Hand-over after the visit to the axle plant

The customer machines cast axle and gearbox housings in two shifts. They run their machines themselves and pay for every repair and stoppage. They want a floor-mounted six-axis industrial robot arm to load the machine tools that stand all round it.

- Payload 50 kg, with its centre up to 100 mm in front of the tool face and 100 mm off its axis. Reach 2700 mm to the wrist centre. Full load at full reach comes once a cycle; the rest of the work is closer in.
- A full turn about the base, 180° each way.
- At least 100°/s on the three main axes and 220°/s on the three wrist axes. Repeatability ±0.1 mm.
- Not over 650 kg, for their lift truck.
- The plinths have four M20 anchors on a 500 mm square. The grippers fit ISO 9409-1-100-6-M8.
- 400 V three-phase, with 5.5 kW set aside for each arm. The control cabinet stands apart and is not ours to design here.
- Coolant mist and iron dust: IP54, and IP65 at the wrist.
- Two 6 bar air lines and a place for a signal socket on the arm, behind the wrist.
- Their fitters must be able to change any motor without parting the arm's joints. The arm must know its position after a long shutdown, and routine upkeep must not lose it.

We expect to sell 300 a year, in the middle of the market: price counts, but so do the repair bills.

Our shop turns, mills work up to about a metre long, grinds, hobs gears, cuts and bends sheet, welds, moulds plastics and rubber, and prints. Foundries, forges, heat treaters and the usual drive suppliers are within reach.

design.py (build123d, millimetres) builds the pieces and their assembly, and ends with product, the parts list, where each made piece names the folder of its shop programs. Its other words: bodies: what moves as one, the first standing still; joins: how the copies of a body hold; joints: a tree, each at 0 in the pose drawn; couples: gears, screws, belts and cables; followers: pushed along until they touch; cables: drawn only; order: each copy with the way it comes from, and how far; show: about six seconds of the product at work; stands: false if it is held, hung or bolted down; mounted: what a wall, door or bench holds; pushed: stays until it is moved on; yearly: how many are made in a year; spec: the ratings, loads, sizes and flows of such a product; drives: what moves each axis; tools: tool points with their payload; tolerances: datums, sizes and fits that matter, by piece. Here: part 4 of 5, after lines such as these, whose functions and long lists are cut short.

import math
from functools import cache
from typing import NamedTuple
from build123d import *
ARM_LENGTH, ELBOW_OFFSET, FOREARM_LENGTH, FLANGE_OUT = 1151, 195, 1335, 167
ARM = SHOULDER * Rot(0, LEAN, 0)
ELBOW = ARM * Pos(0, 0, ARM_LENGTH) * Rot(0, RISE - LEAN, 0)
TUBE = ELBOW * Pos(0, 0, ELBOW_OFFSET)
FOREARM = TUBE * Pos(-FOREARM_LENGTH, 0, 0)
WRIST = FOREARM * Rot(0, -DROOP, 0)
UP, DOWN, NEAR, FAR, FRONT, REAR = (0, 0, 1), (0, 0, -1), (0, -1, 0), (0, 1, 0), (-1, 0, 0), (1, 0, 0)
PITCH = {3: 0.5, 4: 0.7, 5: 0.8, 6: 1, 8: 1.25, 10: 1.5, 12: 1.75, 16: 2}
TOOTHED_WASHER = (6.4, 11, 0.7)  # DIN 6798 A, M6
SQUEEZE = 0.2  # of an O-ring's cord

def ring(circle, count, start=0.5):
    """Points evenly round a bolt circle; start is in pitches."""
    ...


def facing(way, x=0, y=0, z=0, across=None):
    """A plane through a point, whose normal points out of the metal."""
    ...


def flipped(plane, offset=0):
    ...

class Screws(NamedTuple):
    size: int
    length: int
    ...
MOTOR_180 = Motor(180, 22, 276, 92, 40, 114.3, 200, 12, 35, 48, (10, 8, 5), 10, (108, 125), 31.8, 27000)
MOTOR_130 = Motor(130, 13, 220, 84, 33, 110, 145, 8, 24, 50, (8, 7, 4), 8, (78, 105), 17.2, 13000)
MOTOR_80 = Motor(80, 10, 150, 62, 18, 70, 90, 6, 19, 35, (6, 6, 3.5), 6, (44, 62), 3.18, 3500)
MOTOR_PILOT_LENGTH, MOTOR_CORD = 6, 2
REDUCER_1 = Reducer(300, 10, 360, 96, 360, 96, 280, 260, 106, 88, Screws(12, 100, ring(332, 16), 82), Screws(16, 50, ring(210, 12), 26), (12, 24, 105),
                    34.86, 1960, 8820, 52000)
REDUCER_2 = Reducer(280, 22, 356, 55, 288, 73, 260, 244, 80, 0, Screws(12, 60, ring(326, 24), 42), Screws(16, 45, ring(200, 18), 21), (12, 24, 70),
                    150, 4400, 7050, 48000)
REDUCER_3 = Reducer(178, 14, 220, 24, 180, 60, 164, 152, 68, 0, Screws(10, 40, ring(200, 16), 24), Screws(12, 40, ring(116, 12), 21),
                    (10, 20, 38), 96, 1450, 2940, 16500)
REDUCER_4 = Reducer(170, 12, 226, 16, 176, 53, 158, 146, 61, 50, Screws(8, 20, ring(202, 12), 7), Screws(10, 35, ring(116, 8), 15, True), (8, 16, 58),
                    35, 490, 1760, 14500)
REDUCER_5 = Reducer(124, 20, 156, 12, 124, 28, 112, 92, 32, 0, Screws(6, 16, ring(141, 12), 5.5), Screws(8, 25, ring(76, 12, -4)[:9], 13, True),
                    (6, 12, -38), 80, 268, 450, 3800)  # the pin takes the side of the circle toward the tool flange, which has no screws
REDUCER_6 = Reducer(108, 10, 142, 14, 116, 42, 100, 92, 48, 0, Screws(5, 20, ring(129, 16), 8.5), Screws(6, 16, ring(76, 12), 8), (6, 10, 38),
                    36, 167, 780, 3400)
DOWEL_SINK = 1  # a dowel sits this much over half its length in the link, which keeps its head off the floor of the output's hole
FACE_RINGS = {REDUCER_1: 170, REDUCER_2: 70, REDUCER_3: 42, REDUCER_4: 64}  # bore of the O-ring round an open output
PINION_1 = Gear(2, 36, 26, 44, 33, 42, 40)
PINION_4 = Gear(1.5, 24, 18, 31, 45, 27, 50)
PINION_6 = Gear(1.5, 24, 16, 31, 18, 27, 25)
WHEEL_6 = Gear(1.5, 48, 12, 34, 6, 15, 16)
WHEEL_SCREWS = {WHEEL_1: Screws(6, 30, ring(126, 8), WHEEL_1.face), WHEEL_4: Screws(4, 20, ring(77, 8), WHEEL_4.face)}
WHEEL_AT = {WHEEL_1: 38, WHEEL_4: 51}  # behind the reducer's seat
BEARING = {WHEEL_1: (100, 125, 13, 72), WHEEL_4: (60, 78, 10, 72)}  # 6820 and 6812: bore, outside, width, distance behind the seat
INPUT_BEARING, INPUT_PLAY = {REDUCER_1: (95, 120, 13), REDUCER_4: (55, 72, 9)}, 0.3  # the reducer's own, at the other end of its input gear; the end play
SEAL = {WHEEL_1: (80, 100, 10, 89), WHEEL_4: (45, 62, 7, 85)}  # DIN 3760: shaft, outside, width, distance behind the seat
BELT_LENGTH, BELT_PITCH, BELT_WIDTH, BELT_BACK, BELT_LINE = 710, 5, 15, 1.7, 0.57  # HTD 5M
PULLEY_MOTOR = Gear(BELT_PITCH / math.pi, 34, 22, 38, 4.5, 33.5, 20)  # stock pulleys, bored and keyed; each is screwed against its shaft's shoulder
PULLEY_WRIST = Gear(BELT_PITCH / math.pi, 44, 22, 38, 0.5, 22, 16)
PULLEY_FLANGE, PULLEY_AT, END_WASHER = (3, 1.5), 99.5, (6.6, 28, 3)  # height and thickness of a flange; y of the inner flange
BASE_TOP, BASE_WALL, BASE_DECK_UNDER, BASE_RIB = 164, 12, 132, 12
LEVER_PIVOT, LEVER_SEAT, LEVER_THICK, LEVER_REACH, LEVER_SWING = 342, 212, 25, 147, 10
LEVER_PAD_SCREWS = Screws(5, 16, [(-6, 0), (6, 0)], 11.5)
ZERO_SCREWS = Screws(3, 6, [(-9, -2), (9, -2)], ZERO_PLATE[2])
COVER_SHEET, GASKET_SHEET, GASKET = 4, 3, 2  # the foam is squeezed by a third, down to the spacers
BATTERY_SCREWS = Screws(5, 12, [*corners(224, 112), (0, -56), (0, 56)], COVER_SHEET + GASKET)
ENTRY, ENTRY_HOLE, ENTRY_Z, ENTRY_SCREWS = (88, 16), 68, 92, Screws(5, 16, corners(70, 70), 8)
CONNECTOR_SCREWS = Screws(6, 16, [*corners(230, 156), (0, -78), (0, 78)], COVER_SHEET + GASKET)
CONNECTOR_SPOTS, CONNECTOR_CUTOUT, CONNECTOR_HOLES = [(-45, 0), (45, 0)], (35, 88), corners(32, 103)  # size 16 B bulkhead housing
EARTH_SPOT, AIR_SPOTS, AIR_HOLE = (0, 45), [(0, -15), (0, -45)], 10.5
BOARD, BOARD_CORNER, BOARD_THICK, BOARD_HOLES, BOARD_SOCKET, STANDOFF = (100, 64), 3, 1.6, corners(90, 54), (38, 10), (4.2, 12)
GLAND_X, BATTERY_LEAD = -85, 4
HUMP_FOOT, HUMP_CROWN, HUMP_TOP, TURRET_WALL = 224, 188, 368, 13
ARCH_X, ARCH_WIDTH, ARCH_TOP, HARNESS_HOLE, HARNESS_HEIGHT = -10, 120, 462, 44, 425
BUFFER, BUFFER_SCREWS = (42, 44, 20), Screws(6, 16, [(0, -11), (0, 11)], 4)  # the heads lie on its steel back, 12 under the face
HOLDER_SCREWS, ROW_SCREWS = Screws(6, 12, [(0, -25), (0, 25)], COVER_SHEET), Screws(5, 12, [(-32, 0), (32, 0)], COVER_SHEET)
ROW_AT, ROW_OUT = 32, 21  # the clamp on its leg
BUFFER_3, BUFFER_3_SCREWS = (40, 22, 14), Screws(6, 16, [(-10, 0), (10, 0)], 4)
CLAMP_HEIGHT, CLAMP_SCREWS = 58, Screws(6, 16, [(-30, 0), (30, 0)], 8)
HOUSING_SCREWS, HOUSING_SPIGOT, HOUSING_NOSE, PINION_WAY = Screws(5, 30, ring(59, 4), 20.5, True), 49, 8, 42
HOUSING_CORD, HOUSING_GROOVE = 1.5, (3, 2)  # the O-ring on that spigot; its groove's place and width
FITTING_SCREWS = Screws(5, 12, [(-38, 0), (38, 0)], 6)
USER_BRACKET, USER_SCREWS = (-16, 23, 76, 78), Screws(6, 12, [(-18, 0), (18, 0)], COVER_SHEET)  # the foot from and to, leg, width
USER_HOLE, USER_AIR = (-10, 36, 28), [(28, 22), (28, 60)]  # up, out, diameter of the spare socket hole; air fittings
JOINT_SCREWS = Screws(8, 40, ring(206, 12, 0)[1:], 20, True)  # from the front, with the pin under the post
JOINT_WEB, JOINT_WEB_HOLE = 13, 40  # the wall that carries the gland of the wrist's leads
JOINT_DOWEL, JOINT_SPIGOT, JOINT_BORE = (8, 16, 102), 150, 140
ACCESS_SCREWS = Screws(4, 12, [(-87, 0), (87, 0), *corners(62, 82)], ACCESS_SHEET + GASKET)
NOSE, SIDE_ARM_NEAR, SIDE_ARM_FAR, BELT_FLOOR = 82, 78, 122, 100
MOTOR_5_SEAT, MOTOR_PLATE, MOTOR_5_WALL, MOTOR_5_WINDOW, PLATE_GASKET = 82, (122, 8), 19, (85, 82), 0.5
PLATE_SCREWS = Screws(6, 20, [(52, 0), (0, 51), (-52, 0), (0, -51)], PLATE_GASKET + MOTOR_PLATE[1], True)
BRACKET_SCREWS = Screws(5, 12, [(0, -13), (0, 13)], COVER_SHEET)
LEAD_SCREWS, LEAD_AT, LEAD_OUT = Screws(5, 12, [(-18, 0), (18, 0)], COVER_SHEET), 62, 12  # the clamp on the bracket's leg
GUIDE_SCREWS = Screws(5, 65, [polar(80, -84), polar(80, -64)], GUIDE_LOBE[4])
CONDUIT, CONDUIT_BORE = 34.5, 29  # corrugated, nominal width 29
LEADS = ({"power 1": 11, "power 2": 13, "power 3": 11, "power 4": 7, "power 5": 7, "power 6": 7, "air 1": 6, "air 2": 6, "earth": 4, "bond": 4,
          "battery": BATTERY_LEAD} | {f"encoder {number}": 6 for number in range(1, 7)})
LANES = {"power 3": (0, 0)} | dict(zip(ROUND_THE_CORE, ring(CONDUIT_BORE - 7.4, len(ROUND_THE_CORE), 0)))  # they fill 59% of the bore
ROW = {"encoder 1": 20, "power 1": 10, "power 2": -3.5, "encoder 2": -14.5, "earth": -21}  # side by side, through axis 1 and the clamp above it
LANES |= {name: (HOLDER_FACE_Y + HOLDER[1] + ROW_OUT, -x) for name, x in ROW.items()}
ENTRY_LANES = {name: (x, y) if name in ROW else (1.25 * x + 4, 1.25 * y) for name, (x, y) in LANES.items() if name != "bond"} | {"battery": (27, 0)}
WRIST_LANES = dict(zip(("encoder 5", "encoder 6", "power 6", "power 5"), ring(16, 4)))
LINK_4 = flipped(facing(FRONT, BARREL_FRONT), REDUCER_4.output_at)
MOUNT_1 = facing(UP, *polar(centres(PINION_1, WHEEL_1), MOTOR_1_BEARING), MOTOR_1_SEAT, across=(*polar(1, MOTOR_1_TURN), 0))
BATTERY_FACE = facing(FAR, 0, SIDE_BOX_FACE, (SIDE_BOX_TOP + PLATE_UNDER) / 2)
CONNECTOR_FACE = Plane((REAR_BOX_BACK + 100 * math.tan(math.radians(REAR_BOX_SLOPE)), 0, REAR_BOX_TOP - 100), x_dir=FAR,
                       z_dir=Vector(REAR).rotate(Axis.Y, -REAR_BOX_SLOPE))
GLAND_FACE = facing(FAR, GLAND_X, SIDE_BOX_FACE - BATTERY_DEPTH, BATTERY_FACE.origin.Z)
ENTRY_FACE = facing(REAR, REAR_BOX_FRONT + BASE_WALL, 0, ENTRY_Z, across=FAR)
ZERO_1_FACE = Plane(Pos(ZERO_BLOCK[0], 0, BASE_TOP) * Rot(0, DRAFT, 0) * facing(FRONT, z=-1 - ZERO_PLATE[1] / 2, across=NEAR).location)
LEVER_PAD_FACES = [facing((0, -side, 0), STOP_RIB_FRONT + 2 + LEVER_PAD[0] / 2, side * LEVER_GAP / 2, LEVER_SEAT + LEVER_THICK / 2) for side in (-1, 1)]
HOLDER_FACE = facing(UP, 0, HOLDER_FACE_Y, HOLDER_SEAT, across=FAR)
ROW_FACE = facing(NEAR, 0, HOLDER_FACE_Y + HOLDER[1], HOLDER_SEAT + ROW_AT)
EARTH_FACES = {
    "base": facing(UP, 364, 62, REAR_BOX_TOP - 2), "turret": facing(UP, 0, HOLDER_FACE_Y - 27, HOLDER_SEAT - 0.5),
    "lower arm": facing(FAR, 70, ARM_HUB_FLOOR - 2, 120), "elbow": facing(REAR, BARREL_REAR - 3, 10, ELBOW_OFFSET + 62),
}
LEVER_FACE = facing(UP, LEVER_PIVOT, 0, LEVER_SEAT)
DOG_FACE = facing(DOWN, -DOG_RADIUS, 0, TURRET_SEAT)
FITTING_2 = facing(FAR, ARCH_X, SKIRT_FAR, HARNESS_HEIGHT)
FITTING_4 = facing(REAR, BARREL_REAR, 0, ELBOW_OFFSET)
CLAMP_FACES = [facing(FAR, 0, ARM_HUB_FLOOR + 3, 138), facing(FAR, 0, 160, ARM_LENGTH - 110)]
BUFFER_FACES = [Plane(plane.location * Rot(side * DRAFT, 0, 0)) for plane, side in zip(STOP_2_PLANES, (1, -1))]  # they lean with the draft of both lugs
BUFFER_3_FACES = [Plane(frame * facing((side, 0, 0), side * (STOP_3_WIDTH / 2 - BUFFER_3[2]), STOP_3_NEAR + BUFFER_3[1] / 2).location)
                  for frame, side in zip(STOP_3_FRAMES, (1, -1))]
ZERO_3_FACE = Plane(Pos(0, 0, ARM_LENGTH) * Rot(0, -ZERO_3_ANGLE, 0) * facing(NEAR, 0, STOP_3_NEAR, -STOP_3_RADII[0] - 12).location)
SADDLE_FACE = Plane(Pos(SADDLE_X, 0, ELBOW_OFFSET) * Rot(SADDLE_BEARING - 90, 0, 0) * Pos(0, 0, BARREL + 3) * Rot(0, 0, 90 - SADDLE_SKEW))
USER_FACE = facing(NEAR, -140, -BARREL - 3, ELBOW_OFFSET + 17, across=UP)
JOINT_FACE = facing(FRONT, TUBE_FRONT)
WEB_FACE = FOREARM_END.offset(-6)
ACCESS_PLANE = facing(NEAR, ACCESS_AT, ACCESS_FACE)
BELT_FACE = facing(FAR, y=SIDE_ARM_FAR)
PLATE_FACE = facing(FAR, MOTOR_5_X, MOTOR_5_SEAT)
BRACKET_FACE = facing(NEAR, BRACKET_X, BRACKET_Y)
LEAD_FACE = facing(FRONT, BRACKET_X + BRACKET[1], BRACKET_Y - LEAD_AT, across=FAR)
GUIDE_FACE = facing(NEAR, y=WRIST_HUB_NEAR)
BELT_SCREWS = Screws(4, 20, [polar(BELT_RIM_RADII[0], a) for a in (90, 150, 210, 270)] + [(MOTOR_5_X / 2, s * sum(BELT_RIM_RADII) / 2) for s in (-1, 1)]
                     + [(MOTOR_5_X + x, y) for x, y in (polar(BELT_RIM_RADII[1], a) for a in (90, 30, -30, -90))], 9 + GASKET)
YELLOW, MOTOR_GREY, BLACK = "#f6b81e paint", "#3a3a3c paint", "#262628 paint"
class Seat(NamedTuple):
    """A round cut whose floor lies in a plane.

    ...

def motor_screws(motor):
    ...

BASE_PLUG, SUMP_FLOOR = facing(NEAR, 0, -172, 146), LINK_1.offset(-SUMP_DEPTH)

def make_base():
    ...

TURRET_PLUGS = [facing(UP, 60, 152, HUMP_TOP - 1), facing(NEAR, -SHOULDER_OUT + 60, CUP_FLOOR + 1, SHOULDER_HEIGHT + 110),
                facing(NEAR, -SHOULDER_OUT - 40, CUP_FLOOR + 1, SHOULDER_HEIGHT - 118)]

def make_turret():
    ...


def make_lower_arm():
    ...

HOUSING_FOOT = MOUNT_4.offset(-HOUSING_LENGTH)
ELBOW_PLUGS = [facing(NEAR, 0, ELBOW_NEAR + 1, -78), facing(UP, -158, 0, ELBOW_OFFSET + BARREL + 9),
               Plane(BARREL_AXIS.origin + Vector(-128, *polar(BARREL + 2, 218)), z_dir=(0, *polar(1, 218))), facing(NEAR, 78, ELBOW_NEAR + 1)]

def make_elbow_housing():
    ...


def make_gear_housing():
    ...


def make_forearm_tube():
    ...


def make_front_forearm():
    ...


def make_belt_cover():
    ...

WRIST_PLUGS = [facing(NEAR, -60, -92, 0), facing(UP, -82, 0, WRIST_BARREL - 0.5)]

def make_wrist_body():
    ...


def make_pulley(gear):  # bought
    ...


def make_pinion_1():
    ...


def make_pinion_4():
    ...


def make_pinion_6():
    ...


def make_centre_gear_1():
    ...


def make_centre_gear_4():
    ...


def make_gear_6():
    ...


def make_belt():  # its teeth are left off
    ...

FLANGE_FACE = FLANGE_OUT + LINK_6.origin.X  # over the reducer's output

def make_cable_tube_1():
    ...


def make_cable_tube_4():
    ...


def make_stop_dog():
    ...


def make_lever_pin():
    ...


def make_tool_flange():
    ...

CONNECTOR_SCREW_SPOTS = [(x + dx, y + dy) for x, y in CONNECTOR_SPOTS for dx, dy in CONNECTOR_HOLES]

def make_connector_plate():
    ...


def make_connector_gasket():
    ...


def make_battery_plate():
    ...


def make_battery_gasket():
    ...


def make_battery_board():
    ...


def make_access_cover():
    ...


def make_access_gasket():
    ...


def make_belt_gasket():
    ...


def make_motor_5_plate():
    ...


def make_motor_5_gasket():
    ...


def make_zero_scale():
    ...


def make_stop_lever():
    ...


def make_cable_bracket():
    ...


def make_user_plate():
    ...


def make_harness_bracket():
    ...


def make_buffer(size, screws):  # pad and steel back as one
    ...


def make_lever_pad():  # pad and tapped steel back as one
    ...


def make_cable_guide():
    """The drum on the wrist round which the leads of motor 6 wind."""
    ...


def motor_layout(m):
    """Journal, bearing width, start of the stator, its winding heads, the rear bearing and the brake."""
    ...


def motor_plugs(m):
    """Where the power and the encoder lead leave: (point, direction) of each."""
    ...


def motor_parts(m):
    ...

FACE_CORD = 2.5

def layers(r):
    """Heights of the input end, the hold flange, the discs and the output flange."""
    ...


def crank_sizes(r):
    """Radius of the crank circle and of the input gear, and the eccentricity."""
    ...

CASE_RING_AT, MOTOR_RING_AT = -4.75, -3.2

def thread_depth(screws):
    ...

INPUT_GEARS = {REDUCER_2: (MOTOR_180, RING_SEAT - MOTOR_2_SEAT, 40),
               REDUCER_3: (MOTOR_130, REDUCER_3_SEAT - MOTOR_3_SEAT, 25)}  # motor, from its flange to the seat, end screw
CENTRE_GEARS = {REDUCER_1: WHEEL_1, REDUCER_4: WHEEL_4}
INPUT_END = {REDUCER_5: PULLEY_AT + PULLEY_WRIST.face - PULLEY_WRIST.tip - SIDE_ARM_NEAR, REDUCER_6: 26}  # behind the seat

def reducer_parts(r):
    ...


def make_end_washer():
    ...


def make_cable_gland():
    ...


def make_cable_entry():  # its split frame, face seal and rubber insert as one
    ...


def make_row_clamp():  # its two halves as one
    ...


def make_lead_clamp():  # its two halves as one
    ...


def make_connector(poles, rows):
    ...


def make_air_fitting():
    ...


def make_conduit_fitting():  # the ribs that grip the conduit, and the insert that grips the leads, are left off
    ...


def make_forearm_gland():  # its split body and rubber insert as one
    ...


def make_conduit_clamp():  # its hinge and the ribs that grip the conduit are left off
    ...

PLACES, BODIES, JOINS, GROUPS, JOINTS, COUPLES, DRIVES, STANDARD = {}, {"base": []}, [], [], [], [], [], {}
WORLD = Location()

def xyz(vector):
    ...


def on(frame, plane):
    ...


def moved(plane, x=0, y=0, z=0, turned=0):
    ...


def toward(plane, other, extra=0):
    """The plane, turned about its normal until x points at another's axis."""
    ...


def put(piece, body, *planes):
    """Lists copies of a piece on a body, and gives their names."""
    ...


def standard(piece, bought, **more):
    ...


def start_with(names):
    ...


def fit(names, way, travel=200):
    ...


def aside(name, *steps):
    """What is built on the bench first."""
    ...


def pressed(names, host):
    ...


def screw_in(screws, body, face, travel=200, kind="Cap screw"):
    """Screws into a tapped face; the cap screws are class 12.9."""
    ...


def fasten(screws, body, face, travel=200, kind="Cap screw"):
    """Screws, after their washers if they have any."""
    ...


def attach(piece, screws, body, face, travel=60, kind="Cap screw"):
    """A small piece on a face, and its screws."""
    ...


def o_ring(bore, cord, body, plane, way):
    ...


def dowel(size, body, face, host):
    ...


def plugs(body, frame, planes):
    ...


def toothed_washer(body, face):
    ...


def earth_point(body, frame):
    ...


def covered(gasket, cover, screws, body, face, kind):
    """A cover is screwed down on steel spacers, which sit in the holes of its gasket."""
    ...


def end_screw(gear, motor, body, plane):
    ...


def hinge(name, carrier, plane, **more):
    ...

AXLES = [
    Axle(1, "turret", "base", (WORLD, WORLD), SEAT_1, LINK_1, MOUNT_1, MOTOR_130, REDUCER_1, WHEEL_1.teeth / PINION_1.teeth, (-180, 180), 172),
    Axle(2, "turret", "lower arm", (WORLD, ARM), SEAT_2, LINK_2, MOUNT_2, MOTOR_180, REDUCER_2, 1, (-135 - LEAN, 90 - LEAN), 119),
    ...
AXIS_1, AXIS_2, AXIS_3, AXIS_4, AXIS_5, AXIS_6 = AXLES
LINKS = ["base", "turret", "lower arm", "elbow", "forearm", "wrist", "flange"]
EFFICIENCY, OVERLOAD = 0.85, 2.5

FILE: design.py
def reducer_unit(axle, shaft):
    """Lists the parts of a reducer, and the joint that it makes. shaft: how its input is turned."""
    r, (seat, output, _), name = axle.reducer, axle.planes, f"Reducer {axle.number}"
    out, (_, hold, low, high) = output.offset(-r.output_at), layers(r)
    if r is REDUCER_5:
        names = put(f"{name} case", axle.housing, seat) + put(f"{name} cross roller bearing", axle.housing, seat)
        pair = put(f"{name} wave generator", axle.input, shaft) + put(f"{name} flexspline", axle.link, out)
    else:
        crank, _, throw = crank_sizes(r)
        cranks = put(f"{name} crankshaft", axle.link, *[moved(out, *spot) for spot in ring(2 * crank, 3, 0)])
        names = (put(f"{name} case", axle.housing, seat) + put(f"{name} main bearing", axle.housing, seat.offset(hold), seat.offset(high + 0.05))
                 + put(f"{name} lip seal", axle.housing, seat)
                 + put(f"{name} carrier", axle.link, out)
                 + put(f"{name} disc", axle.link, moved(out, throw, 0, low + 0.05), moved(out, -throw, 0, (low + high) / 2 + 0.55)) + cranks[1:])
        pair = put(f"{name} input gear", axle.input, shaft) + cranks[:1]
    names += put(f"{name} key", axle.input, shaft) if r in INPUT_END else []
    names += put(f"{name} input bearing", axle.link, out) if r in INPUT_BEARING else []
    axis = seat if axle.number in (4, 6) else Plane(seat.origin, z_dir=UP if axle is AXIS_1 else FAR)
    sense = round(axis.z_dir.dot(shaft.z_dir)) * (1 if axle.link == LINKS[axle.number] else -1) * (-1 if r is REDUCER_5 else 1)
    hinge(f"axis {axle.number}", LINKS[axle.number - 1], axis, moves=LINKS[axle.number], range=list(axle.limits))
    hinge(axle.input, axle.housing, shaft)
    COUPLES.append({"follows": axle.input, "drive": f"axis {axle.number}", "ratio": sense * r.ratio, "between": pair, "unit": True})
    return names + (pair[1:] if r in CENTRE_GEARS else pair)  # a hollow reducer's input gear comes loose


def motor_unit(axle, shaft):
    """Lists the parts of a motor, and the drive that it makes. shaft: how its rotor is turned."""
    m, mount, name = axle.motor, axle.planes[2], f"Motor {axle.motor.frame}"
    stator, rotor = put(f"{name} stator", axle.housing, mount), put(f"{name} rotor", axle.rotor, shaft)
    rated = min(round(m.torque * axle.reducer.ratio * axle.stage * EFFICIENCY), axle.reducer.rated)
    DRIVES.append({"joint": f"axis {axle.number}", "by": stator + rotor, "rated": rated, "peak": round(OVERLOAD * rated), "speed": axle.speed, "brake": True})
    if axle.stage != 1:
        hinge(axle.rotor, axle.housing, flipped(shaft))
    return [*(copy for part in ("frame", "brake", "encoder", "cap") for copy in put(f"{name} {part}", axle.housing, mount)), *stator,
            *put(f"{name} bearing", axle.housing, mount, mount.offset(motor_layout(m)[4])), *rotor, *put(f"{name} key", axle.rotor, shaft)]


def motor_steps(axle, shaft, *gear):
    """A motor with its O-ring and what sits on its shaft, and then its screws."""
    m, mount = axle.motor, axle.planes[2]
    seal = o_ring(round(m.pilot - 2 * (1 - SQUEEZE) * MOTOR_CORD), MOTOR_CORD, axle.housing, mount.offset(MOTOR_RING_AT), -mount.z_dir)
    return [fit(aside(f"motor {axle.number}", start_with(motor_unit(axle, shaft)), seal, *gear), mount.z_dir, 300),
            screw_in(motor_screws(m), axle.housing, mount, m.length + 60)]


def reducer_steps(axle, shaft, *gear):
    """A reducer with its O-ring and what sits on its input, and then the screws of its case."""
    r, seat = axle.reducer, axle.planes[0]
    seal = o_ring(round(r.pilot - 2 * (1 - SQUEEZE) * FACE_CORD), FACE_CORD, axle.housing, seat.offset(CASE_RING_AT), -seat.z_dir)
    return [fit(aside(f"reducer {axle.number}", start_with(reducer_unit(axle, shaft)), seal, *gear), seat.z_dir, 300),
            screw_in(r.case_screws, axle.housing, seat, kind="Painted cap screw" if axle.number > 3 else "Cap screw")]


def link_dowel(axle, host):
    """The dowel is pressed into the bare link, over an anvil, and its head slides into the reducer's output: no press force passes the reducer's bearings."""
    return dowel(axle.reducer.dowel, axle.link, on(axle.frames[1], axle.face).offset(-DOWEL_SINK), host)


def output_ring(axle):
    """The O-ring in a reducer's output."""
    output = axle.planes[1]
    return o_ring(FACE_RINGS[axle.reducer], FACE_CORD, axle.link, output.offset((SQUEEZE - 1) * FACE_CORD / 2), output.z_dir)


def output_screws(axle, travel=250):
    return fasten(axle.reducer.output_screws, axle.link, axle.planes[1], travel)


def direct_drive(axle):
    """Axes 2 and 3: the motor's shaft is keyed and screwed into the reducer's input gear."""
    r, (seat, _, mount) = axle.reducer, axle.planes
    m, reach, length = INPUT_GEARS[r]
    shaft, end = Plane(seat.origin, x_dir=mount.x_dir, z_dir=seat.z_dir), m.shaft_length - reach
    return [*reducer_steps(axle, shaft), *motor_steps(axle, mount),
            screw_in(Screws(m.end_thread, length, [(0, 0)], layers(r)[1] - 0.5 - end), axle.rotor, shaft.offset(end))]


def geared_motor(axle, pinion, wheel):
    """Axes 1, 4 and 6: the motor with its pinion, turned so that a gap faces the wheel's tooth."""
    seat, _, mount = axle.planes
    shaft = toward(mount, seat, 180 / pinion.teeth)
    end = shaft.offset(-axle.motor.shaft_length)
    gear = put(f"Pinion {axle.number}", axle.rotor, end)
    COUPLES.append({"follows": axle.rotor, "drive": axle.input, "ratio": -axle.stage, "between": [*gear, wheel]})
    return motor_steps(axle, shaft, fit(gear, -end.z_dir), end_screw(pinion, axle.motor, axle.rotor, end))


def hollow_reducer(axle, host):
    """Axes 1 and 4: the cable tube's seal; the input gear, which takes the centre gear and its bearing on the bench; the reducer, set over it."""
    wheel, (seat, _, mount) = CENTRE_GEARS[axle.reducer], axle.planes
    shaft, (bore, _, width, at) = toward(seat, mount), BEARING[wheel]
    hub, bearing = flipped(shaft, -WHEEL_AT[wheel]), f"Bearing 68{bore // 5}"
    seal = pressed(put(f"Lip seal {SEAL[wheel][0]}", axle.housing, flipped(seat, -SEAL[wheel][3])), host)
    journal, place = f"Reducer {axle.number} input gear-1", seat.offset(-at - width)
    rings = put(f"{bearing} outer ring", axle.housing, place) + pressed(put(f"{bearing} inner ring", axle.input, place), journal)
    gear = aside(f"centre gear {axle.number}", start_with([journal]), fit(put(f"Centre gear {axle.number}", axle.input, hub), hub.z_dir),
                 screw_in(WHEEL_SCREWS[wheel], axle.input, hub), fit(rings, hub.z_dir))
    return [fit(seal, seat.z_dir), fit(gear, seat.z_dir), *reducer_steps(axle, shaft)]


BULKHEAD_NUT = standard("Bulkhead nut", "ISO4035 M10x1")


def base_fittings():
    plate, inside = CONNECTOR_FACE.offset(GASKET + COVER_SHEET), flipped(BATTERY_FACE, GASKET + COVER_SHEET)
    connectors = aside(
        "connector plate", start_with(put("Connector plate", "base", CONNECTOR_FACE.offset(GASKET))),
        *[fit(put(piece, "base", moved(plate, *spot)), plate.z_dir) for piece, spot in zip(("Power connector", "Signal connector"), CONNECTOR_SPOTS)],
        screw_in(Screws(4, 8, CONNECTOR_SCREW_SPOTS, 4), "base", plate),
        fit(put("Air fitting", "base", *[moved(plate, *spot) for spot in AIR_SPOTS]), plate.z_dir),
        fit(put(BULKHEAD_NUT, "base", *[flipped(moved(plate, *spot), -COVER_SHEET) for spot in AIR_SPOTS]), -plate.z_dir),
        screw_in(Screws(6, 20, [(EARTH_SPOT[0], -EARTH_SPOT[1])], COVER_SHEET), "base", flipped(plate), kind="Earth cap screw"),
        toothed_washer("base", moved(plate, *EARTH_SPOT)),
        fit(put(standard("Earth nut", "ISO4032 M6"), "base", moved(plate, *EARTH_SPOT, TOOTHED_WASHER[2])), plate.z_dir))
    battery = aside(
        "battery plate", start_with(put("Battery plate", "base", BATTERY_FACE.offset(GASKET))),
        fit(pressed(put("Standoff", "base", *[moved(inside, *spot) for spot in BOARD_HOLES]), "Battery plate-1"), -inside.z_dir),
        fit(put("Battery board", "base", inside.offset(STANDOFF[1])), inside.z_dir),
        screw_in(Screws(3, 8, BOARD_HOLES, BOARD_THICK), "base", inside.offset(STANDOFF[1])))
    return [*attach("Cable entry", ENTRY_SCREWS, "base", ENTRY_FACE, 200), fit(put(standard("Cable gland", "GLAND M12"), "base", GLAND_FACE), FAR),
            *covered("Connector gasket", connectors, CONNECTOR_SCREWS, "base", CONNECTOR_FACE, "Button screw"),
            *covered("Battery gasket", battery, BATTERY_SCREWS, "base", BATTERY_FACE, "Button screw"),
            *earth_point("base", WORLD), *attach("Zero scale", ZERO_SCREWS, "base", ZERO_1_FACE, kind="Button screw")]


def lever_steps():
    """The stop lever of axis 1, between its two pads."""
    hinge("stop lever", "base", LEVER_FACE, range=[-LEVER_SWING, LEVER_SWING])
    return [*[step for face in LEVER_PAD_FACES
              for step in (fit(put("Lever pad", "base", face), UP, 40), screw_in(LEVER_PAD_SCREWS, "base", flipped(face), 80, "Painted cap screw"))],
            fit(put("Stop lever", "stop lever", moved(LEVER_FACE, turned=180)), UP, 40), fit(pressed(put("Lever pin", "base", LEVER_FACE), "Base-1"), UP, 70)]


def clamp_on_bracket(bracket, clamp, screws, body, foot, leg):
    return aside(bracket.lower(), start_with(put(bracket, body, foot)), fit(put(clamp, body, flipped(leg)), -leg.z_dir),
                 screw_in(screws, body, leg, kind="Button screw"))


def turret_group():
    return aside(
        "turret", start_with(put("Turret", "turret", Plane.XY)), fit(pressed(put("Stop dog", "turret", DOG_FACE), "Turret-1"), DOWN),
        *hollow_reducer(AXIS_1, "Turret-1"), output_ring(AXIS_1), *plugs("turret", WORLD, TURRET_PLUGS),
        {"put": clamp_on_bracket("Harness bracket", "Row clamp", ROW_SCREWS, "turret", HOLDER_FACE, ROW_FACE), "path": [[0, 0, 10], [0, -250, 0]]},
        screw_in(HOLDER_SCREWS, "turret", HOLDER_FACE, 60, "Button screw"), *earth_point("turret", WORLD),
        *[step for face in BUFFER_FACES for step in attach("Stop buffer", BUFFER_SCREWS, "turret", face, kind="Button screw")],
        *attach("Conduit fitting", FITTING_SCREWS, "turret", FITTING_2))


def arm_steps():
    arm = aside("lower arm", start_with(put("Lower arm", "lower arm", Plane(ARM))), link_dowel(AXIS_2, "Lower arm-1"), link_dowel(AXIS_3, "Lower arm-1"),
                *[step for face in BUFFER_3_FACES for step in attach("Elbow buffer", BUFFER_3_SCREWS, "lower arm", on(ARM, face), kind="Button screw")],
                *attach("Zero scale", ZERO_SCREWS, "lower arm", on(ARM, ZERO_3_FACE), kind="Button screw"))
    return [output_ring(AXIS_2), fit(arm, FAR), *output_screws(AXIS_2), *earth_point("lower arm", ARM),
            *[step for face in CLAMP_FACES for step in attach("Conduit clamp", CLAMP_SCREWS, "lower arm", on(ARM, face), 200)]]


def elbow_group():
    mount, foot, user = AXIS_4.planes[2], on(ELBOW, HOUSING_FOOT), moved(on(ELBOW, USER_FACE), turned=90)
    inlets = [on(user.location, facing(REAR, USER_BRACKET[1], -up, out)) for up, out in USER_AIR]
    bracket = aside("user plate", start_with(put("User plate", "elbow", user)), fit(put("Air fitting", "elbow", *inlets), user.x_dir, 40),
                    fit(put(BULKHEAD_NUT, "elbow", *[flipped(inlet, -COVER_SHEET) for inlet in inlets]), -user.x_dir, 60))
    groove = foot.offset(-HOUSING_GROOVE[0] - HOUSING_GROOVE[1] / 2)
    housing = aside("gear housing", start_with(put("Gear housing", "elbow", mount)),
                    o_ring(round(HOUSING_SPIGOT - 2 * (1 - SQUEEZE) * HOUSING_CORD), HOUSING_CORD, "elbow", groove, -foot.z_dir))
    return aside(
        "elbow", start_with(put("Elbow housing", "elbow", Plane(ELBOW))), *direct_drive(AXIS_3), output_ring(AXIS_3),
        *hollow_reducer(AXIS_4, "Elbow housing-1"), output_ring(AXIS_4),
        *attach("Conduit fitting", FITTING_SCREWS, "elbow", on(ELBOW, FITTING_4)), *attach("Conduit clamp", CLAMP_SCREWS, "elbow", on(ELBOW, SADDLE_FACE)),
        fit(housing, mount.z_dir), *fasten(HOUSING_SCREWS, "elbow", foot), *geared_motor(AXIS_4, PINION_4, "Centre gear 4-1"),
        *plugs("elbow", ELBOW, ELBOW_PLUGS), *earth_point("elbow", ELBOW), fit(bracket, NEAR),
        screw_in(USER_SCREWS, "elbow", on(ELBOW, USER_FACE), kind="Button screw"))


def tube_steps():
    joint, web = on(TUBE, JOINT_FACE), on(TUBE, LINK_4)
    tube = aside("forearm tube", start_with(put("Forearm tube", "forearm", Plane(TUBE))), link_dowel(AXIS_4, "Forearm tube-1"),
                 fit(pressed(put("Cable tube 4", "forearm", web), "Forearm tube-1"), web.z_dir), dowel(JOINT_DOWEL, "forearm", joint, "Forearm tube-1"))
    return [fit(tube, joint.z_dir, 300), *output_screws(AXIS_4, 400)]


def wrist_group():
    seat, output, mount = AXIS_6.planes
    shaft = toward(seat, mount)
    end = shaft.offset(-INPUT_END[REDUCER_6])
    flange = aside("tool flange", start_with(put("Tool flange", "flange", output)), link_dowel(AXIS_6, "Tool flange-1"))
    return aside("wrist", start_with(put("Wrist body", "wrist", Plane(WRIST))), link_dowel(AXIS_5, "Wrist body-1"),
                 *reducer_steps(AXIS_6, shaft, fit(put("Gear 6", AXIS_6.input, end), -end.z_dir), end_screw(WHEEL_6, MOTOR_80, AXIS_6.input, end)),
                 fit(flange, output.z_dir), *output_screws(AXIS_6), *plugs("wrist", WRIST, WRIST_PLUGS))


def belt_steps():
    """Motor 5 on its sliding plate; the belt is laid round both pulleys, which then go on to their shafts together; the cover."""
    (seat, _, mount), plate, rim = AXIS_5.planes, on(FOREARM, PLATE_FACE), on(FOREARM, BELT_FACE)
    motor, driver, driven = motor_unit(AXIS_5, mount), flipped(mount, MOTOR_5_SEAT - PULLEY_AT), flipped(seat, SIDE_ARM_NEAR - PULLEY_AT)
    pulleys = put("Motor pulley", AXIS_5.rotor, driver) + put("Wrist pulley", AXIS_5.input, driven)
    belt = put("Timing belt", "forearm", driven.offset((PULLEY_WRIST.face - BELT_WIDTH) / 2))
    ends = [(PULLEY_MOTOR, AXIS_5.rotor, driver.offset(PULLEY_MOTOR.face)), (PULLEY_WRIST, AXIS_5.input, driven.offset(PULLEY_WRIST.face))]
    COUPLES.append({"follows": AXIS_5.rotor, "drive": AXIS_5.input, "between": pulleys, "belt": belt[0]})
    return [fit(put("Motor 5 gasket", "forearm", plate), FAR), fit(put("Motor 5 plate", "forearm", plate.offset(PLATE_GASKET)), FAR),
            *fasten(PLATE_SCREWS, "forearm", plate), fit(motor, NEAR, 300), screw_in(motor_screws(MOTOR_80), "forearm", mount, 250),
            fit(aside("belt drive", start_with(pulleys), {"put": belt, "in_place": "wound"}), FAR),
            *[step for gear, body, face in ends for step in attach("End washer", Screws(MOTOR_80.end_thread, gear.screw, [(0, 0)], END_WASHER[2]), body, face)],
            *covered("Belt gasket", put("Belt cover", "forearm", rim.offset(GASKET)), BELT_SCREWS, "forearm", rim, "Cap screw")]


def forearm_group():
    guide, bracket = on(WRIST, GUIDE_FACE), on(FOREARM, BRACKET_FACE)
    holder = clamp_on_bracket("Cable bracket", "Lead clamp", LEAD_SCREWS, "forearm", bracket, on(FOREARM, LEAD_FACE))
    return aside("front forearm", start_with(put("Front forearm", "forearm", Plane(FOREARM))), *reducer_steps(AXIS_5, AXIS_5.planes[0]),
                 fit(wrist_group(), NEAR, 300), *output_screws(AXIS_5),
                 fit(put("Cable guide", "wrist", guide), guide.x_dir, 30), screw_in(GUIDE_SCREWS, "wrist", guide, kind="Zinc cap screw"),
                 *geared_motor(AXIS_6, PINION_6, "Gear 6-1"),
                 fit(holder, NEAR), screw_in(BRACKET_SCREWS, "forearm", bracket, kind="Button screw"), *belt_steps(),
                 *attach("Forearm gland", FITTING_SCREWS, "forearm", on(FOREARM, WEB_FACE)))


def joint_steps():
    """The front forearm is screwed to the tube from outside; the wrist's leads are laid through the access window, which is then shut."""
    face, access = on(TUBE, JOINT_FACE), on(TUBE, ACCESS_PLANE)
    return [*({"put": [name], "path": [xyz(face.z_dir * (JOINT_SCREWS.length + 20)), xyz((face.x_dir * x + face.y_dir * y) * 2)]}
              for step in fasten(JOINT_SCREWS, "forearm", face, kind="Painted cap screw") for name, (x, y) in zip(step["put"], JOINT_SCREWS.spots)),
            *covered("Access gasket", put("Access cover", "forearm", access.offset(GASKET)), ACCESS_SCREWS, "forearm", access, "Painted button screw")]


STEPS = [
    start_with(put("Base", "base", Plane.XY)), *plugs("base", WORLD, [BASE_PLUG]), link_dowel(AXIS_1, "Base-1"),
    fit(pressed(put("Cable tube 1", "base", SUMP_FLOOR), "Base-1"), UP),
    *base_fittings(), *lever_steps(), fit(turret_group(), UP, 400), *output_screws(AXIS_1),
    *geared_motor(AXIS_1, PINION_1, "Centre gear 1-1"), *direct_drive(AXIS_2), *arm_steps(), fit(elbow_group(), NEAR, 300),
    *output_screws(AXIS_3), *tube_steps(),
    fit(forearm_group(), AXIS_4.planes[0].z_dir), *joint_steps(),
]


# ================================================================ the harness
# Leads branch off the conduits through Y pieces, and earth wires end in ring terminals; neither is drawn
def way(body, frame, *points):
    """Points of a route on one body: x, y, z, and the direction where it is set."""
    plane = Plane(frame)
    return [(body, plane.from_local_coords(p[:3]), plane.from_local_coords(p[3]) - plane.origin if len(p) > 3 else None) for p in points]


def steered(route):
    """Gives each free point the direction of the arc through it and its neighbours."""
    for k, (body, point, direction) in enumerate(route):
        if direction is None:
            back, ahead = point - route[k - 1][1], route[k + 1][1] - point
            direction = back * (ahead.length / back.length) + ahead * (back.length / ahead.length)
        yield body, point, direction.normalized()


def clamped(body, frame, face, sense):
    """Straight through a conduit clamp."""
    return way(body, on(frame, face).location, *[(0, sense * y, CLAMP_HEIGHT, (0, sense, 0)) for y in (-8, 8)])


# Each twist and loop is held at both ends. The elbow's conduit crosses the lower arm's plane in front of the barrel, where the arm never comes.
TO_TURRET = [*way("base", ENTRY_FACE.location, (0, 0, ENTRY[1], DOWN), (0, 0, -ENTRY[1], DOWN)),
             *way("base", WORLD, (84, 0, 46, FRONT), (0, 0, BASE_DECK_UNDER - 4, UP)), *way("turret", WORLD, (0, 0, HUMP_TOP, UP))]
TO_SHOULDER = TO_TURRET + way("turret", WORLD, (-6, 57, HARNESS_HEIGHT, FAR))
TO_ARM = [*TO_SHOULDER, *way("turret", FITTING_2.location, (0, 0, FITTING_SCREWS.grip + 1, UP), (0, 0, 27, UP)),
          *way("turret", WORLD, (ARCH_X + 8, 400, HARNESS_HEIGHT - 55, FAR), (-100, 535, 470)), *way("lower arm", ARM, (0, 430, 0, NEAR)),
          *clamped("lower arm", ARM, CLAMP_FACES[0], -1)]
TO_HEAD = TO_ARM + way("lower arm", ARM, (0, 290, 400), (0, 226, 880))
TO_SADDLE = [*TO_HEAD, *clamped("lower arm", ARM, CLAMP_FACES[1], -1), *way("lower arm", ARM, (6, 266, ARM_LENGTH)),
             *way("elbow", ELBOW, (-42, 315, 85), (-86, 306, 123), (-132, 276, 145), (-176, 187, 190), (-189, 150, 264)),
             *clamped("elbow", ELBOW, SADDLE_FACE, -1), *way("elbow", ELBOW, (-85, 97, 355))]
TO_MOTOR_4 = TO_SADDLE + way("elbow", ELBOW, (19, 97, 334))
TO_MOTOR_3 = TO_MOTOR_4 + way("elbow", ELBOW, (51, 64, 266), (4, 15, 206))
TO_TUBE = TO_MOTOR_3 + way("elbow", on(ELBOW, FITTING_4).location, (0, 0, 27, DOWN), (0, 0, FITTING_SCREWS.grip + 1, DOWN))
TRUNK = list(steered(TO_TUBE + way("elbow", on(ELBOW, FITTING_4).location, (0, 0, -10, DOWN))))


def lane(name, end, start=()):
    """A lead's way beside the trunk's centre line: all of one stretch that isn't in a shorter one."""
    side, before = Vector(FAR), TRUNK[0][2]
    for k, (body, point, direction) in enumerate(TRUNK[:len(end)]):
        side -= (before + direction) * (side.dot(direction) / (1 + before.dot(direction)))
        before = direction
        if k >= len(start):
            across, up = (ENTRY_LANES if k < 2 else LANES)[name]
            yield body, point + side * across + direction.cross(side) * up, direction


def held(name):
    """Through the clamp at the moving end of the twist of axis 1 or axis 4, if the lead passes one."""
    if name in ROW:
        return way("turret", flipped(ROW_FACE).location, *[(ROW[name], y, ROW_OUT, NEAR) for y in (8, -8)])
    return way("forearm", on(FOREARM, WEB_FACE).location, *[(*WRIST_LANES[name], z, DOWN) for z in (27, -JOINT_WEB)]) if name in WRIST_LANES else []


def cable(diameter, *parts, finish="black rubber"):
    return {"d": diameter, "finish": finish,
            "through": [[body, xyz(point), xyz(direction)] for body, point, direction in steered([p for part in parts for p in part])]}


def from_plate(x, y, depth=16):
    return way("base", CONNECTOR_FACE.offset(GASKET + COVER_SHEET).location, (x, y, -depth, DOWN))


def wrist_loop(y, side):
    """Through the clamp on the bracket, and in a loop that is long enough for both ends of axis 5."""
    x, grip = LEAD_FACE.origin.X + LEAD_OUT, LEAD_FACE.origin.Y + y
    return [*way("forearm", FOREARM, (410, y, -22), (310, y, -48), (240, y - 12, -52), (x, grip, -12, UP), (x, grip, 24, UP), (178, y - 4, 56),
                 (154, y + 14, 24, DOWN), (156, y + 22, -34, DOWN),
                 (131, y + 32, -64), (106, y + 40, -34, UP)), *way("wrist", WRIST, (109, y + 42, side * 11 - 32, UP))]

BRANCHES = {  # for each motor: how far its leads follow the trunk, and the rest of the way of the power and the encoder lead
    1: (TO_TURRET, [way("turret", WORLD, (31, -29, 450)) + way("turret", MOUNT_1.location, (-75, -48, 164), (-80, 32, 192), (-36, 84, 188), (56, 84, 186)),
                    way("turret", WORLD, (36, -37, 442)) + way("turret", MOUNT_1.location, (-62, -54, 196), (-68, 32, 232), (-26, 70, 239), (52, 70, 239))]),
    2: (TO_TURRET, [way("turret", WORLD, (-24, -62, 456), (-90, -130, 412), (-158, -158, 378)),
                    way("turret", WORLD, (-32, -48, 440), (-96, -146, 402), (-166, -204, 412), (-200, -232, 470, UP))]),
    3: (TO_MOTOR_3, [way("elbow", ELBOW, (-42, -14, 165), (-58, -55, 112), (-80, -100, 62), (-88, -126, -30), (-93, -163, -70, NEAR)),
                     way("elbow", ELBOW, (-30, -24, 160), (-46, -64, 108), (-74, -112, 62), (-74, -138, -26), (-78, -190, -62), (-85, -232, -58))]),
    4: (TO_MOTOR_4, [way("elbow", ELBOW, (76, 66, 272)), way("elbow", ELBOW, (82, 62, 250))]),
    5: (TRUNK, [way("forearm", FOREARM, (420, -16, side * 9), (355, -42, side * 11)) for side in (1, -1)]),
    6: (TRUNK, [wrist_loop(4, 1), wrist_loop(-4, -1)]),
}


def motor_leads(axle):
    end, ways = BRANCHES[axle.number]
    for kind, (x, _), rest, (mouth, out) in zip(("power", "encoder"), CONNECTOR_SPOTS, ways, motor_plugs(axle.motor)):
        name = f"{kind} {axle.number}"
        yield cable(LEADS[name], from_plate(x, (21, -7, 7, -21, -33, 33)[axle.number - 1]), lane(name, end), held(name), rest,
                    way(axle.housing, axle.planes[2].location, (*mouth, -Vector(out))))


def air_hose(name, inlet, outlet):
    up, out = outlet
    end = USER_FACE.origin + Vector(12 - USER_BRACKET[1], -out, up)
    return cable(LEADS[name], from_plate(*inlet, 12), lane(name, TO_SADDLE),
                 way("elbow", ELBOW, (-34 - out / 4, 56, 344), (-88, -70, 268 + out / 4), (-104, end.Y + 20, 252), (*end, FRONT)), finish="black plastic")


def earth_wire(*parts):
    return cable(LEADS["earth"], *parts, finish="green plastic")


def at_earth(body, frame, *points):
    return way(body, on(frame, EARTH_FACES[body]).location, *points)


STUD, OUTSIDE = from_plate(*EARTH_SPOT, COVER_SHEET + 6), CONNECTOR_FACE.offset(GASKET + COVER_SHEET).location
BOARD_FRAME = flipped(BATTERY_FACE, GASKET + COVER_SHEET - STANDOFF[1]).location


CABLES = [
    *[lead for axle in AXLES for lead in motor_leads(axle)], *map(air_hose, ("air 1", "air 2"), AIR_SPOTS, USER_AIR),
    *[cable(CONDUIT, TRUNK[len(start):len(end)], finish="black plastic") for start, end in ((TO_SHOULDER, TO_ARM), (TO_HEAD, TO_TUBE))],
    # the battery lead is long enough for the plate to come off while the board stays plugged in
    cable(BATTERY_LEAD, way("base", BOARD_FRAME, (*BOARD_SOCKET, BOARD_THICK, UP), (52, -4, 28), (84, -14, 30), (96, 18, 30), (60, 42, 30), (-20, 44, 28),
                            (-62, 38, 12), (-80, 16, 2)),
          way("base", GLAND_FACE.location, (0, 0, 22, DOWN), (0, 0, -14, DOWN)), way("base", WORLD, (-30, 140, 66), (140, 52, 60)),
          way("base", ENTRY_FACE.location, *[(*ENTRY_LANES["battery"], z, UP) for z in (-ENTRY[1], ENTRY[1])]),
          way("base", OUTSIDE, (CONNECTOR_SPOTS[1][0] + 10, 0, -16, UP))),
    # earth: from the power connector to the stud, from there to the base and the turret, and on over axes 2 and 3
    earth_wire(STUD, way("base", OUTSIDE, (-18, 42, -38), (CONNECTOR_SPOTS[0][0] + 10, 28, -16, UP))),
    earth_wire(way("base", OUTSIDE, (EARTH_SPOT[0] + 5, EARTH_SPOT[1] + 4, 3, (0.5, 1, 0)), (34, 84, 6), (56, 108, -2)),
               at_earth("base", WORLD, (5, 0, 4, FRONT))),
    earth_wire(STUD, lane("earth", TO_TURRET), held("earth"), way("turret", WORLD, (-36, -27, 430), (-54, -50, 412)),
               at_earth("turret", WORLD, (-40, 6, 10), (-5, 0, 3, REAR))),
    earth_wire(at_earth("turret", WORLD, (5, 0, 3, REAR), (44, 10, 8)), way("turret", WORLD, (50, -30, 384), (22, 26, 404)),
               lane("bond", TO_ARM, TO_TURRET), at_earth("lower arm", ARM, (-42, -64, 58), (-8, -44, 24), (0, -5, 3, FAR))),
    earth_wire(at_earth("lower arm", ARM, (0, -5, 6, (-0.2, -1, 0.4))), lane("bond", TO_SADDLE, TO_ARM), way("elbow", ELBOW, (-50, 70, 326), (-62, 24, 280)),
               at_earth("elbow", ELBOW, (6, 0, 2, DOWN))),
]


def made(piece, material, finish, **more):
    return piece, {"folder": piece.lower().replace(" ", "_"), "material": material, "finish": finish, **more}


def thread(size, x, y, start, end, male=False, pitch=None):
    return {"male": male, "d": size, "pitch": pitch or PITCH[size], "from": xyz((x, y, start)), "to": xyz((x, y, end))}


def inserts(screws, depth):
    return [thread(screws.size, *spot, 0, depth) for spot in screws.spots]


def nylon(bought, grams, **more):
    return {"bought": bought, "material": "PA6", "finish": "black plastic", "grams": grams, **more}


def motor_pieces(m, kilowatts, top_speed, brake):
    name = (f"AC servo motor, {m.frame} frame, 400 V {kilowatts:g} kW, {m.torque:g} N m rated, {top_speed} rpm at most, "
            f"with 24 V holding brake {brake} N m, shaft seal, and an absolute encoder that also reads the winding's PTC")
    shares = {"frame": 0.3, "stator": 0.28, "bearing": 0.015, "brake": 0.12, "encoder": 0.005, "cap": 0.015, "rotor": 0.249, "key": 0.001}
    finishes = {"frame": MOTOR_GREY, "cap": MOTOR_GREY, "stator": "copper", "brake": "blackened steel", "encoder": "green plastic"}
    more = {"rotor": {"threads": [thread(m.end_thread, 0, 0, -m.shaft_length, 2.6 * m.end_thread - m.shaft_length)]}}
    return {f"Motor {m.frame} {part}": {"bought": name, "finish": finishes.get(part, "steel"), "grams": round(share * m.grams), **more.get(part, {})} for part,
            share in shares.items()}


def reducer_pieces(axle, kind):
    r = axle.reducer
    name = f"{kind}, ratio {r.ratio:g}, {r.rated} N m rated, {round(OVERLOAD * r.rated)} N m peak, {r.tilt} N m tilting moment"
    shares = ({"case": 0.48, "cross roller bearing": 0.085, "flexspline": 0.25, "wave generator": 0.184, "key": 0.0006} if r is REDUCER_5 else
              {"case": 0.36, "main bearing": 0.032, "lip seal": 0.002, "carrier": 0.37, "disc": 0.066, "crankshaft": 0.016,
               "input gear": {REDUCER_2: 0.008, REDUCER_3: 0.018}.get(r, 0.03)} | ({"key": 0.0006} if r in INPUT_END else {})
              | ({"carrier": 0.364, "input bearing": 0.006} if r in INPUT_BEARING else {}))
    finishes = {"case": YELLOW, "lip seal": "black rubber", "carrier": "blackened steel"}
    output = [thread(r.output_screws.size, *spot, r.output_at, r.output_at - thread_depth(r.output_screws)) for spot in r.output_screws.spots]
    if r in CENTRE_GEARS:
        screws, at = WHEEL_SCREWS[CENTRE_GEARS[r]], WHEEL_AT[CENTRE_GEARS[r]]
        shaft = [thread(screws.size, *spot, -at, thread_depth(screws) - at) for spot in screws.spots]
    else:
        shaft = [thread(MOTOR_80.end_thread, 0, 0, -INPUT_END[r], 2.6 * MOTOR_80.end_thread - INPUT_END[r])] if r in INPUT_END else []
    threads = {"carrier": output, "flexspline": output, "input gear": shaft, "wave generator": shaft}
    return {f"Reducer {axle.number} {part}": {"bought": name, "finish": finishes.get(part, "steel"), "grams": round(share * r.grams),
                                              **({"threads": threads[part]} if threads.get(part) else {})} for part, share in shares.items()}


def centre_gear_pieces(wheel, grams):
    (bore, outside, width, _), (shaft, seal, seal_width, _) = BEARING[wheel], SEAL[wheel]
    rings = {f"Bearing 68{bore // 5} {side} ring": {"bought": f"deep groove ball bearing 68{bore // 5}, {bore} x {outside} x {width}", "finish": "steel",
                                                    "grams": grams // 2} for side in ("inner", "outer")}
    return rings | {f"Lip seal {shaft}": {"bought": f"radial shaft seal DIN 3760 A {shaft} x {seal} x {seal_width}", "material": "rubber NBR",
                                          "finish": "black rubber"}}


def tolerances(cuts, face, pilot, side, position=0.08):
    """All seats are H7. The datums are the face that a reducer sits on, outside (1) or inside (-1) its pilot, and that pilot."""
    seats = [cut for cut in cuts if isinstance(cut, Seat) and cut.fit and cut.kind != "spigot"]
    features = [{"at": xyz(seat.plane.offset(seat.height / 2).origin), "d": seat.diameter, "size": "H7", "position": position, "ra": 1.6} for seat in seats]
    datums = [xyz(face.from_local_coords(point)) for point in ((pilot / 2 + 2 * side, 0, 0), (pilot / 2, 0, -2 * side))]
    return {"general": "ISO 2768-mK", "datums": datums, "features": features}


IRON, ALLOY, TOUGH_STEEL, FOAM = "ductile iron", "aluminium A356", "alloy steel 42CrMo4", "foam"  # the foam is closed-cell EPDM
SHEET, PLATE_STEEL, GEAR_STEEL = "steel DC01", "mild steel S235", "case-hardening steel 16MnCr5"
SCALE_STEEL, GASKET_PAPER = "stainless steel 304", "card"
TOOL_FACE = AXIS_6.planes[1].offset(FLANGE_FACE)

if __name__ == "__main__":
    assembly = Compound(children=[
        *[place * make_base() for place in PLACES["Base"]],  # Base
        *[place * make_cable_tube_1() for place in PLACES["Cable tube 1"]],  # Cable tube 1
        *[place * make_connector_plate() for place in PLACES["Connector plate"]],  # Connector plate
        *[place * make_connector(46, 4) for place in PLACES["Power connector"]],  # Power connector
        *[place * make_connector(72, 6) for place in PLACES["Signal connector"]],  # Signal connector
        *[place * make_air_fitting() for place in PLACES["Air fitting"]],  # Air fitting
        *[place * make_battery_plate() for place in PLACES["Battery plate"]],  # Battery plate
        *[place * make_battery_board() for place in PLACES["Battery board"]],  # Battery board
        *[place * make_cable_entry() for place in PLACES["Cable entry"]],  # Cable entry
        *[place * make_cable_gland() for place in PLACES["Cable gland"]],  # Cable gland
        *[place * make_connector_gasket() for place in PLACES["Connector gasket"]],  # Connector gasket
        *[place * make_battery_gasket() for place in PLACES["Battery gasket"]],  # Battery gasket
        *[place * make_stop_lever() for place in PLACES["Stop lever"]],  # Stop lever
        *[place * make_lever_pin() for place in PLACES["Lever pin"]],  # Lever pin
        *[place * make_lever_pad() for place in PLACES["Lever pad"]],  # Lever pad
        *[place * make_zero_scale() for place in PLACES["Zero scale"]],  # Zero scale
        *[place * make_turret() for place in PLACES["Turret"]],  # Turret
        *[place * make_centre_gear_1() for place in PLACES["Centre gear 1"]],  # Centre gear 1
        *[place * make_stop_dog() for place in PLACES["Stop dog"]],  # Stop dog
        *[place * make_buffer(BUFFER, BUFFER_SCREWS) for place in PLACES["Stop buffer"]],  # Stop buffer
        *[place * make_buffer(BUFFER_3, BUFFER_3_SCREWS) for place in PLACES["Elbow buffer"]],  # Elbow buffer
        *[place * make_harness_bracket() for place in PLACES["Harness bracket"]],  # Harness bracket
        *[place * make_row_clamp() for place in PLACES["Row clamp"]],  # Row clamp
        *[place * make_conduit_fitting() for place in PLACES["Conduit fitting"]],  # Conduit fitting
        *[place * make_pinion_1() for place in PLACES["Pinion 1"]],  # Pinion 1
        *[place * make_lower_arm() for place in PLACES["Lower arm"]],  # Lower arm
        *[place * make_conduit_clamp() for place in PLACES["Conduit clamp"]],  # Conduit clamp
        *[place * make_user_plate() for place in PLACES["User plate"]],  # User plate
        *[place * make_gear_housing() for place in PLACES["Gear housing"]],  # Gear housing
        *[place * make_elbow_housing() for place in PLACES["Elbow housing"]],  # Elbow housing
        *[place * make_centre_gear_4() for place in PLACES["Centre gear 4"]],  # Centre gear 4
        *[place * make_pinion_4() for place in PLACES["Pinion 4"]],  # Pinion 4
        *[place * make_forearm_tube() for place in PLACES["Forearm tube"]],  # Forearm tube
        *[place * make_cable_tube_4() for place in PLACES["Cable tube 4"]],  # Cable tube 4
        *[place * make_cable_bracket() for place in PLACES["Cable bracket"]],  # Cable bracket
        *[place * make_lead_clamp() for place in PLACES["Lead clamp"]],  # Lead clamp
        *[place * make_front_forearm() for place in PLACES["Front forearm"]],  # Front forearm
        *[place * make_wrist_body() for place in PLACES["Wrist body"]],  # Wrist body
        *[place * make_gear_6() for place in PLACES["Gear 6"]],  # Gear 6
        *[place * make_tool_flange() for place in PLACES["Tool flange"]],  # Tool flange
        *[place * make_cable_guide() for place in PLACES["Cable guide"]],  # Cable guide
        *[place * make_pinion_6() for place in PLACES["Pinion 6"]],  # Pinion 6
        *[place * make_pulley(PULLEY_MOTOR) for place in PLACES["Motor pulley"]],  # Motor pulley
        *[place * make_pulley(PULLEY_WRIST) for place in PLACES["Wrist pulley"]],  # Wrist pulley
        *[place * make_end_washer() for place in PLACES["End washer"]],  # End washer
        *[place * make_belt() for place in PLACES["Timing belt"]],  # Timing belt
        *[place * make_motor_5_plate() for place in PLACES["Motor 5 plate"]],  # Motor 5 plate
        *[place * make_motor_5_gasket() for place in PLACES["Motor 5 gasket"]],  # Motor 5 gasket
        *[place * make_forearm_gland() for place in PLACES["Forearm gland"]],  # Forearm gland
        *[place * make_belt_cover() for place in PLACES["Belt cover"]],  # Belt cover
        *[place * make_belt_gasket() for place in PLACES["Belt gasket"]],  # Belt gasket
        *[place * make_access_cover() for place in PLACES["Access cover"]],  # Access cover
        *[place * make_access_gasket() for place in PLACES["Access gasket"]],  # Access gasket
        *[place * motor_parts(MOTOR_80)["bearing"] for place in PLACES["Motor 80 bearing"]],  # Motor 80 bearing
        *[place * motor_parts(MOTOR_80)["brake"] for place in PLACES["Motor 80 brake"]],  # Motor 80 brake
        *[place * motor_parts(MOTOR_80)["cap"] for place in PLACES["Motor 80 cap"]],  # Motor 80 cap
        *[place * motor_parts(MOTOR_80)["encoder"] for place in PLACES["Motor 80 encoder"]],  # Motor 80 encoder
        *[place * motor_parts(MOTOR_80)["frame"] for place in PLACES["Motor 80 frame"]],  # Motor 80 frame
        *[place * motor_parts(MOTOR_80)["key"] for place in PLACES["Motor 80 key"]],  # Motor 80 key
        *[place * motor_parts(MOTOR_80)["rotor"] for place in PLACES["Motor 80 rotor"]],  # Motor 80 rotor
        *[place * motor_parts(MOTOR_80)["stator"] for place in PLACES["Motor 80 stator"]],  # Motor 80 stator
        *[place * motor_parts(MOTOR_130)["bearing"] for place in PLACES["Motor 130 bearing"]],  # Motor 130 bearing
        *[place * motor_parts(MOTOR_130)["brake"] for place in PLACES["Motor 130 brake"]],  # Motor 130 brake
        *[place * motor_parts(MOTOR_130)["cap"] for place in PLACES["Motor 130 cap"]],  # Motor 130 cap
        *[place * motor_parts(MOTOR_130)["encoder"] for place in PLACES["Motor 130 encoder"]],  # Motor 130 encoder
        *[place * motor_parts(MOTOR_130)["frame"] for place in PLACES["Motor 130 frame"]],  # Motor 130 frame
        *[place * motor_parts(MOTOR_130)["key"] for place in PLACES["Motor 130 key"]],  # Motor 130 key
        *[place * motor_parts(MOTOR_130)["rotor"] for place in PLACES["Motor 130 rotor"]],  # Motor 130 rotor
        *[place * motor_parts(MOTOR_130)["stator"] for place in PLACES["Motor 130 stator"]],  # Motor 130 stator
        *[place * motor_parts(MOTOR_180)["bearing"] for place in PLACES["Motor 180 bearing"]],  # Motor 180 bearing
        *[place * motor_parts(MOTOR_180)["brake"] for place in PLACES["Motor 180 brake"]],  # Motor 180 brake
        *[place * motor_parts(MOTOR_180)["cap"] for place in PLACES["Motor 180 cap"]],  # Motor 180 cap
        *[place * motor_parts(MOTOR_180)["encoder"] for place in PLACES["Motor 180 encoder"]],  # Motor 180 encoder
        *[place * motor_parts(MOTOR_180)["frame"] for place in PLACES["Motor 180 frame"]],  # Motor 180 frame
        *[place * motor_parts(MOTOR_180)["key"] for place in PLACES["Motor 180 key"]],  # Motor 180 key
        *[place * motor_parts(MOTOR_180)["rotor"] for place in PLACES["Motor 180 rotor"]],  # Motor 180 rotor
        *[place * motor_parts(MOTOR_180)["stator"] for place in PLACES["Motor 180 stator"]],  # Motor 180 stator
        *[place * reducer_parts(REDUCER_1)["carrier"] for place in PLACES["Reducer 1 carrier"]],  # Reducer 1 carrier
        *[place * reducer_parts(REDUCER_1)["case"] for place in PLACES["Reducer 1 case"]],  # Reducer 1 case
        *[place * reducer_parts(REDUCER_1)["crankshaft"] for place in PLACES["Reducer 1 crankshaft"]],  # Reducer 1 crankshaft
        *[place * reducer_parts(REDUCER_1)["disc"] for place in PLACES["Reducer 1 disc"]],  # Reducer 1 disc
        *[place * reducer_parts(REDUCER_1)["input bearing"] for place in PLACES["Reducer 1 input bearing"]],  # Reducer 1 input bearing
        *[place * reducer_parts(REDUCER_1)["input gear"] for place in PLACES["Reducer 1 input gear"]],  # Reducer 1 input gear
        *[place * reducer_parts(REDUCER_1)["lip seal"] for place in PLACES["Reducer 1 lip seal"]],  # Reducer 1 lip seal
        *[place * reducer_parts(REDUCER_1)["main bearing"] for place in PLACES["Reducer 1 main bearing"]],  # Reducer 1 main bearing
        *[place * reducer_parts(REDUCER_2)["carrier"] for place in PLACES["Reducer 2 carrier"]],  # Reducer 2 carrier
        *[place * reducer_parts(REDUCER_2)["case"] for place in PLACES["Reducer 2 case"]],  # Reducer 2 case
        *[place * reducer_parts(REDUCER_2)["crankshaft"] for place in PLACES["Reducer 2 crankshaft"]],  # Reducer 2 crankshaft
        *[place * reducer_parts(REDUCER_2)["disc"] for place in PLACES["Reducer 2 disc"]],  # Reducer 2 disc
        *[place * reducer_parts(REDUCER_2)["input gear"] for place in PLACES["Reducer 2 input gear"]],  # Reducer 2 input gear
        *[place * reducer_parts(REDUCER_2)["lip seal"] for place in PLACES["Reducer 2 lip seal"]],  # Reducer 2 lip seal
        *[place * reducer_parts(REDUCER_2)["main bearing"] for place in PLACES["Reducer 2 main bearing"]],  # Reducer 2 main bearing
        *[place * reducer_parts(REDUCER_3)["carrier"] for place in PLACES["Reducer 3 carrier"]],  # Reducer 3 carrier
        *[place * reducer_parts(REDUCER_3)["case"] for place in PLACES["Reducer 3 case"]],  # Reducer 3 case
        *[place * reducer_parts(REDUCER_3)["crankshaft"] for place in PLACES["Reducer 3 crankshaft"]],  # Reducer 3 crankshaft
        *[place * reducer_parts(REDUCER_3)["disc"] for place in PLACES["Reducer 3 disc"]],  # Reducer 3 disc
        *[place * reducer_parts(REDUCER_3)["input gear"] for place in PLACES["Reducer 3 input gear"]],  # Reducer 3 input gear
        *[place * reducer_parts(REDUCER_3)["lip seal"] for place in PLACES["Reducer 3 lip seal"]],  # Reducer 3 lip seal
        *[place * reducer_parts(REDUCER_3)["main bearing"] for place in PLACES["Reducer 3 main bearing"]],  # Reducer 3 main bearing
        *[place * reducer_parts(REDUCER_4)["carrier"] for place in PLACES["Reducer 4 carrier"]],  # Reducer 4 carrier
        *[place * reducer_parts(REDUCER_4)["case"] for place in PLACES["Reducer 4 case"]],  # Reducer 4 case
        *[place * reducer_parts(REDUCER_4)["crankshaft"] for place in PLACES["Reducer 4 crankshaft"]],  # Reducer 4 crankshaft
        *[place * reducer_parts(REDUCER_4)["disc"] for place in PLACES["Reducer 4 disc"]],  # Reducer 4 disc
        *[place * reducer_parts(REDUCER_4)["input bearing"] for place in PLACES["Reducer 4 input bearing"]],  # Reducer 4 input bearing
        *[place * reducer_parts(REDUCER_4)["input gear"] for place in PLACES["Reducer 4 input gear"]],  # Reducer 4 input gear
        *[place * reducer_parts(REDUCER_4)["lip seal"] for place in PLACES["Reducer 4 lip seal"]],  # Reducer 4 lip seal
        *[place * reducer_parts(REDUCER_4)["main bearing"] for place in PLACES["Reducer 4 main bearing"]],  # Reducer 4 main bearing
        *[place * reducer_parts(REDUCER_5)["case"] for place in PLACES["Reducer 5 case"]],  # Reducer 5 case
        *[place * reducer_parts(REDUCER_5)["cross roller bearing"] for place in PLACES["Reducer 5 cross roller bearing"]],  # Reducer 5 cross roller bearing
        *[place * reducer_parts(REDUCER_5)["flexspline"] for place in PLACES["Reducer 5 flexspline"]],  # Reducer 5 flexspline
        *[place * reducer_parts(REDUCER_5)["key"] for place in PLACES["Reducer 5 key"]],  # Reducer 5 key
        *[place * reducer_parts(REDUCER_5)["wave generator"] for place in PLACES["Reducer 5 wave generator"]],  # Reducer 5 wave generator
        *[place * reducer_parts(REDUCER_6)["carrier"] for place in PLACES["Reducer 6 carrier"]],  # Reducer 6 carrier
        *[place * reducer_parts(REDUCER_6)["case"] for place in PLACES["Reducer 6 case"]],  # Reducer 6 case
        *[place * reducer_parts(REDUCER_6)["crankshaft"] for place in PLACES["Reducer 6 crankshaft"]],  # Reducer 6 crankshaft
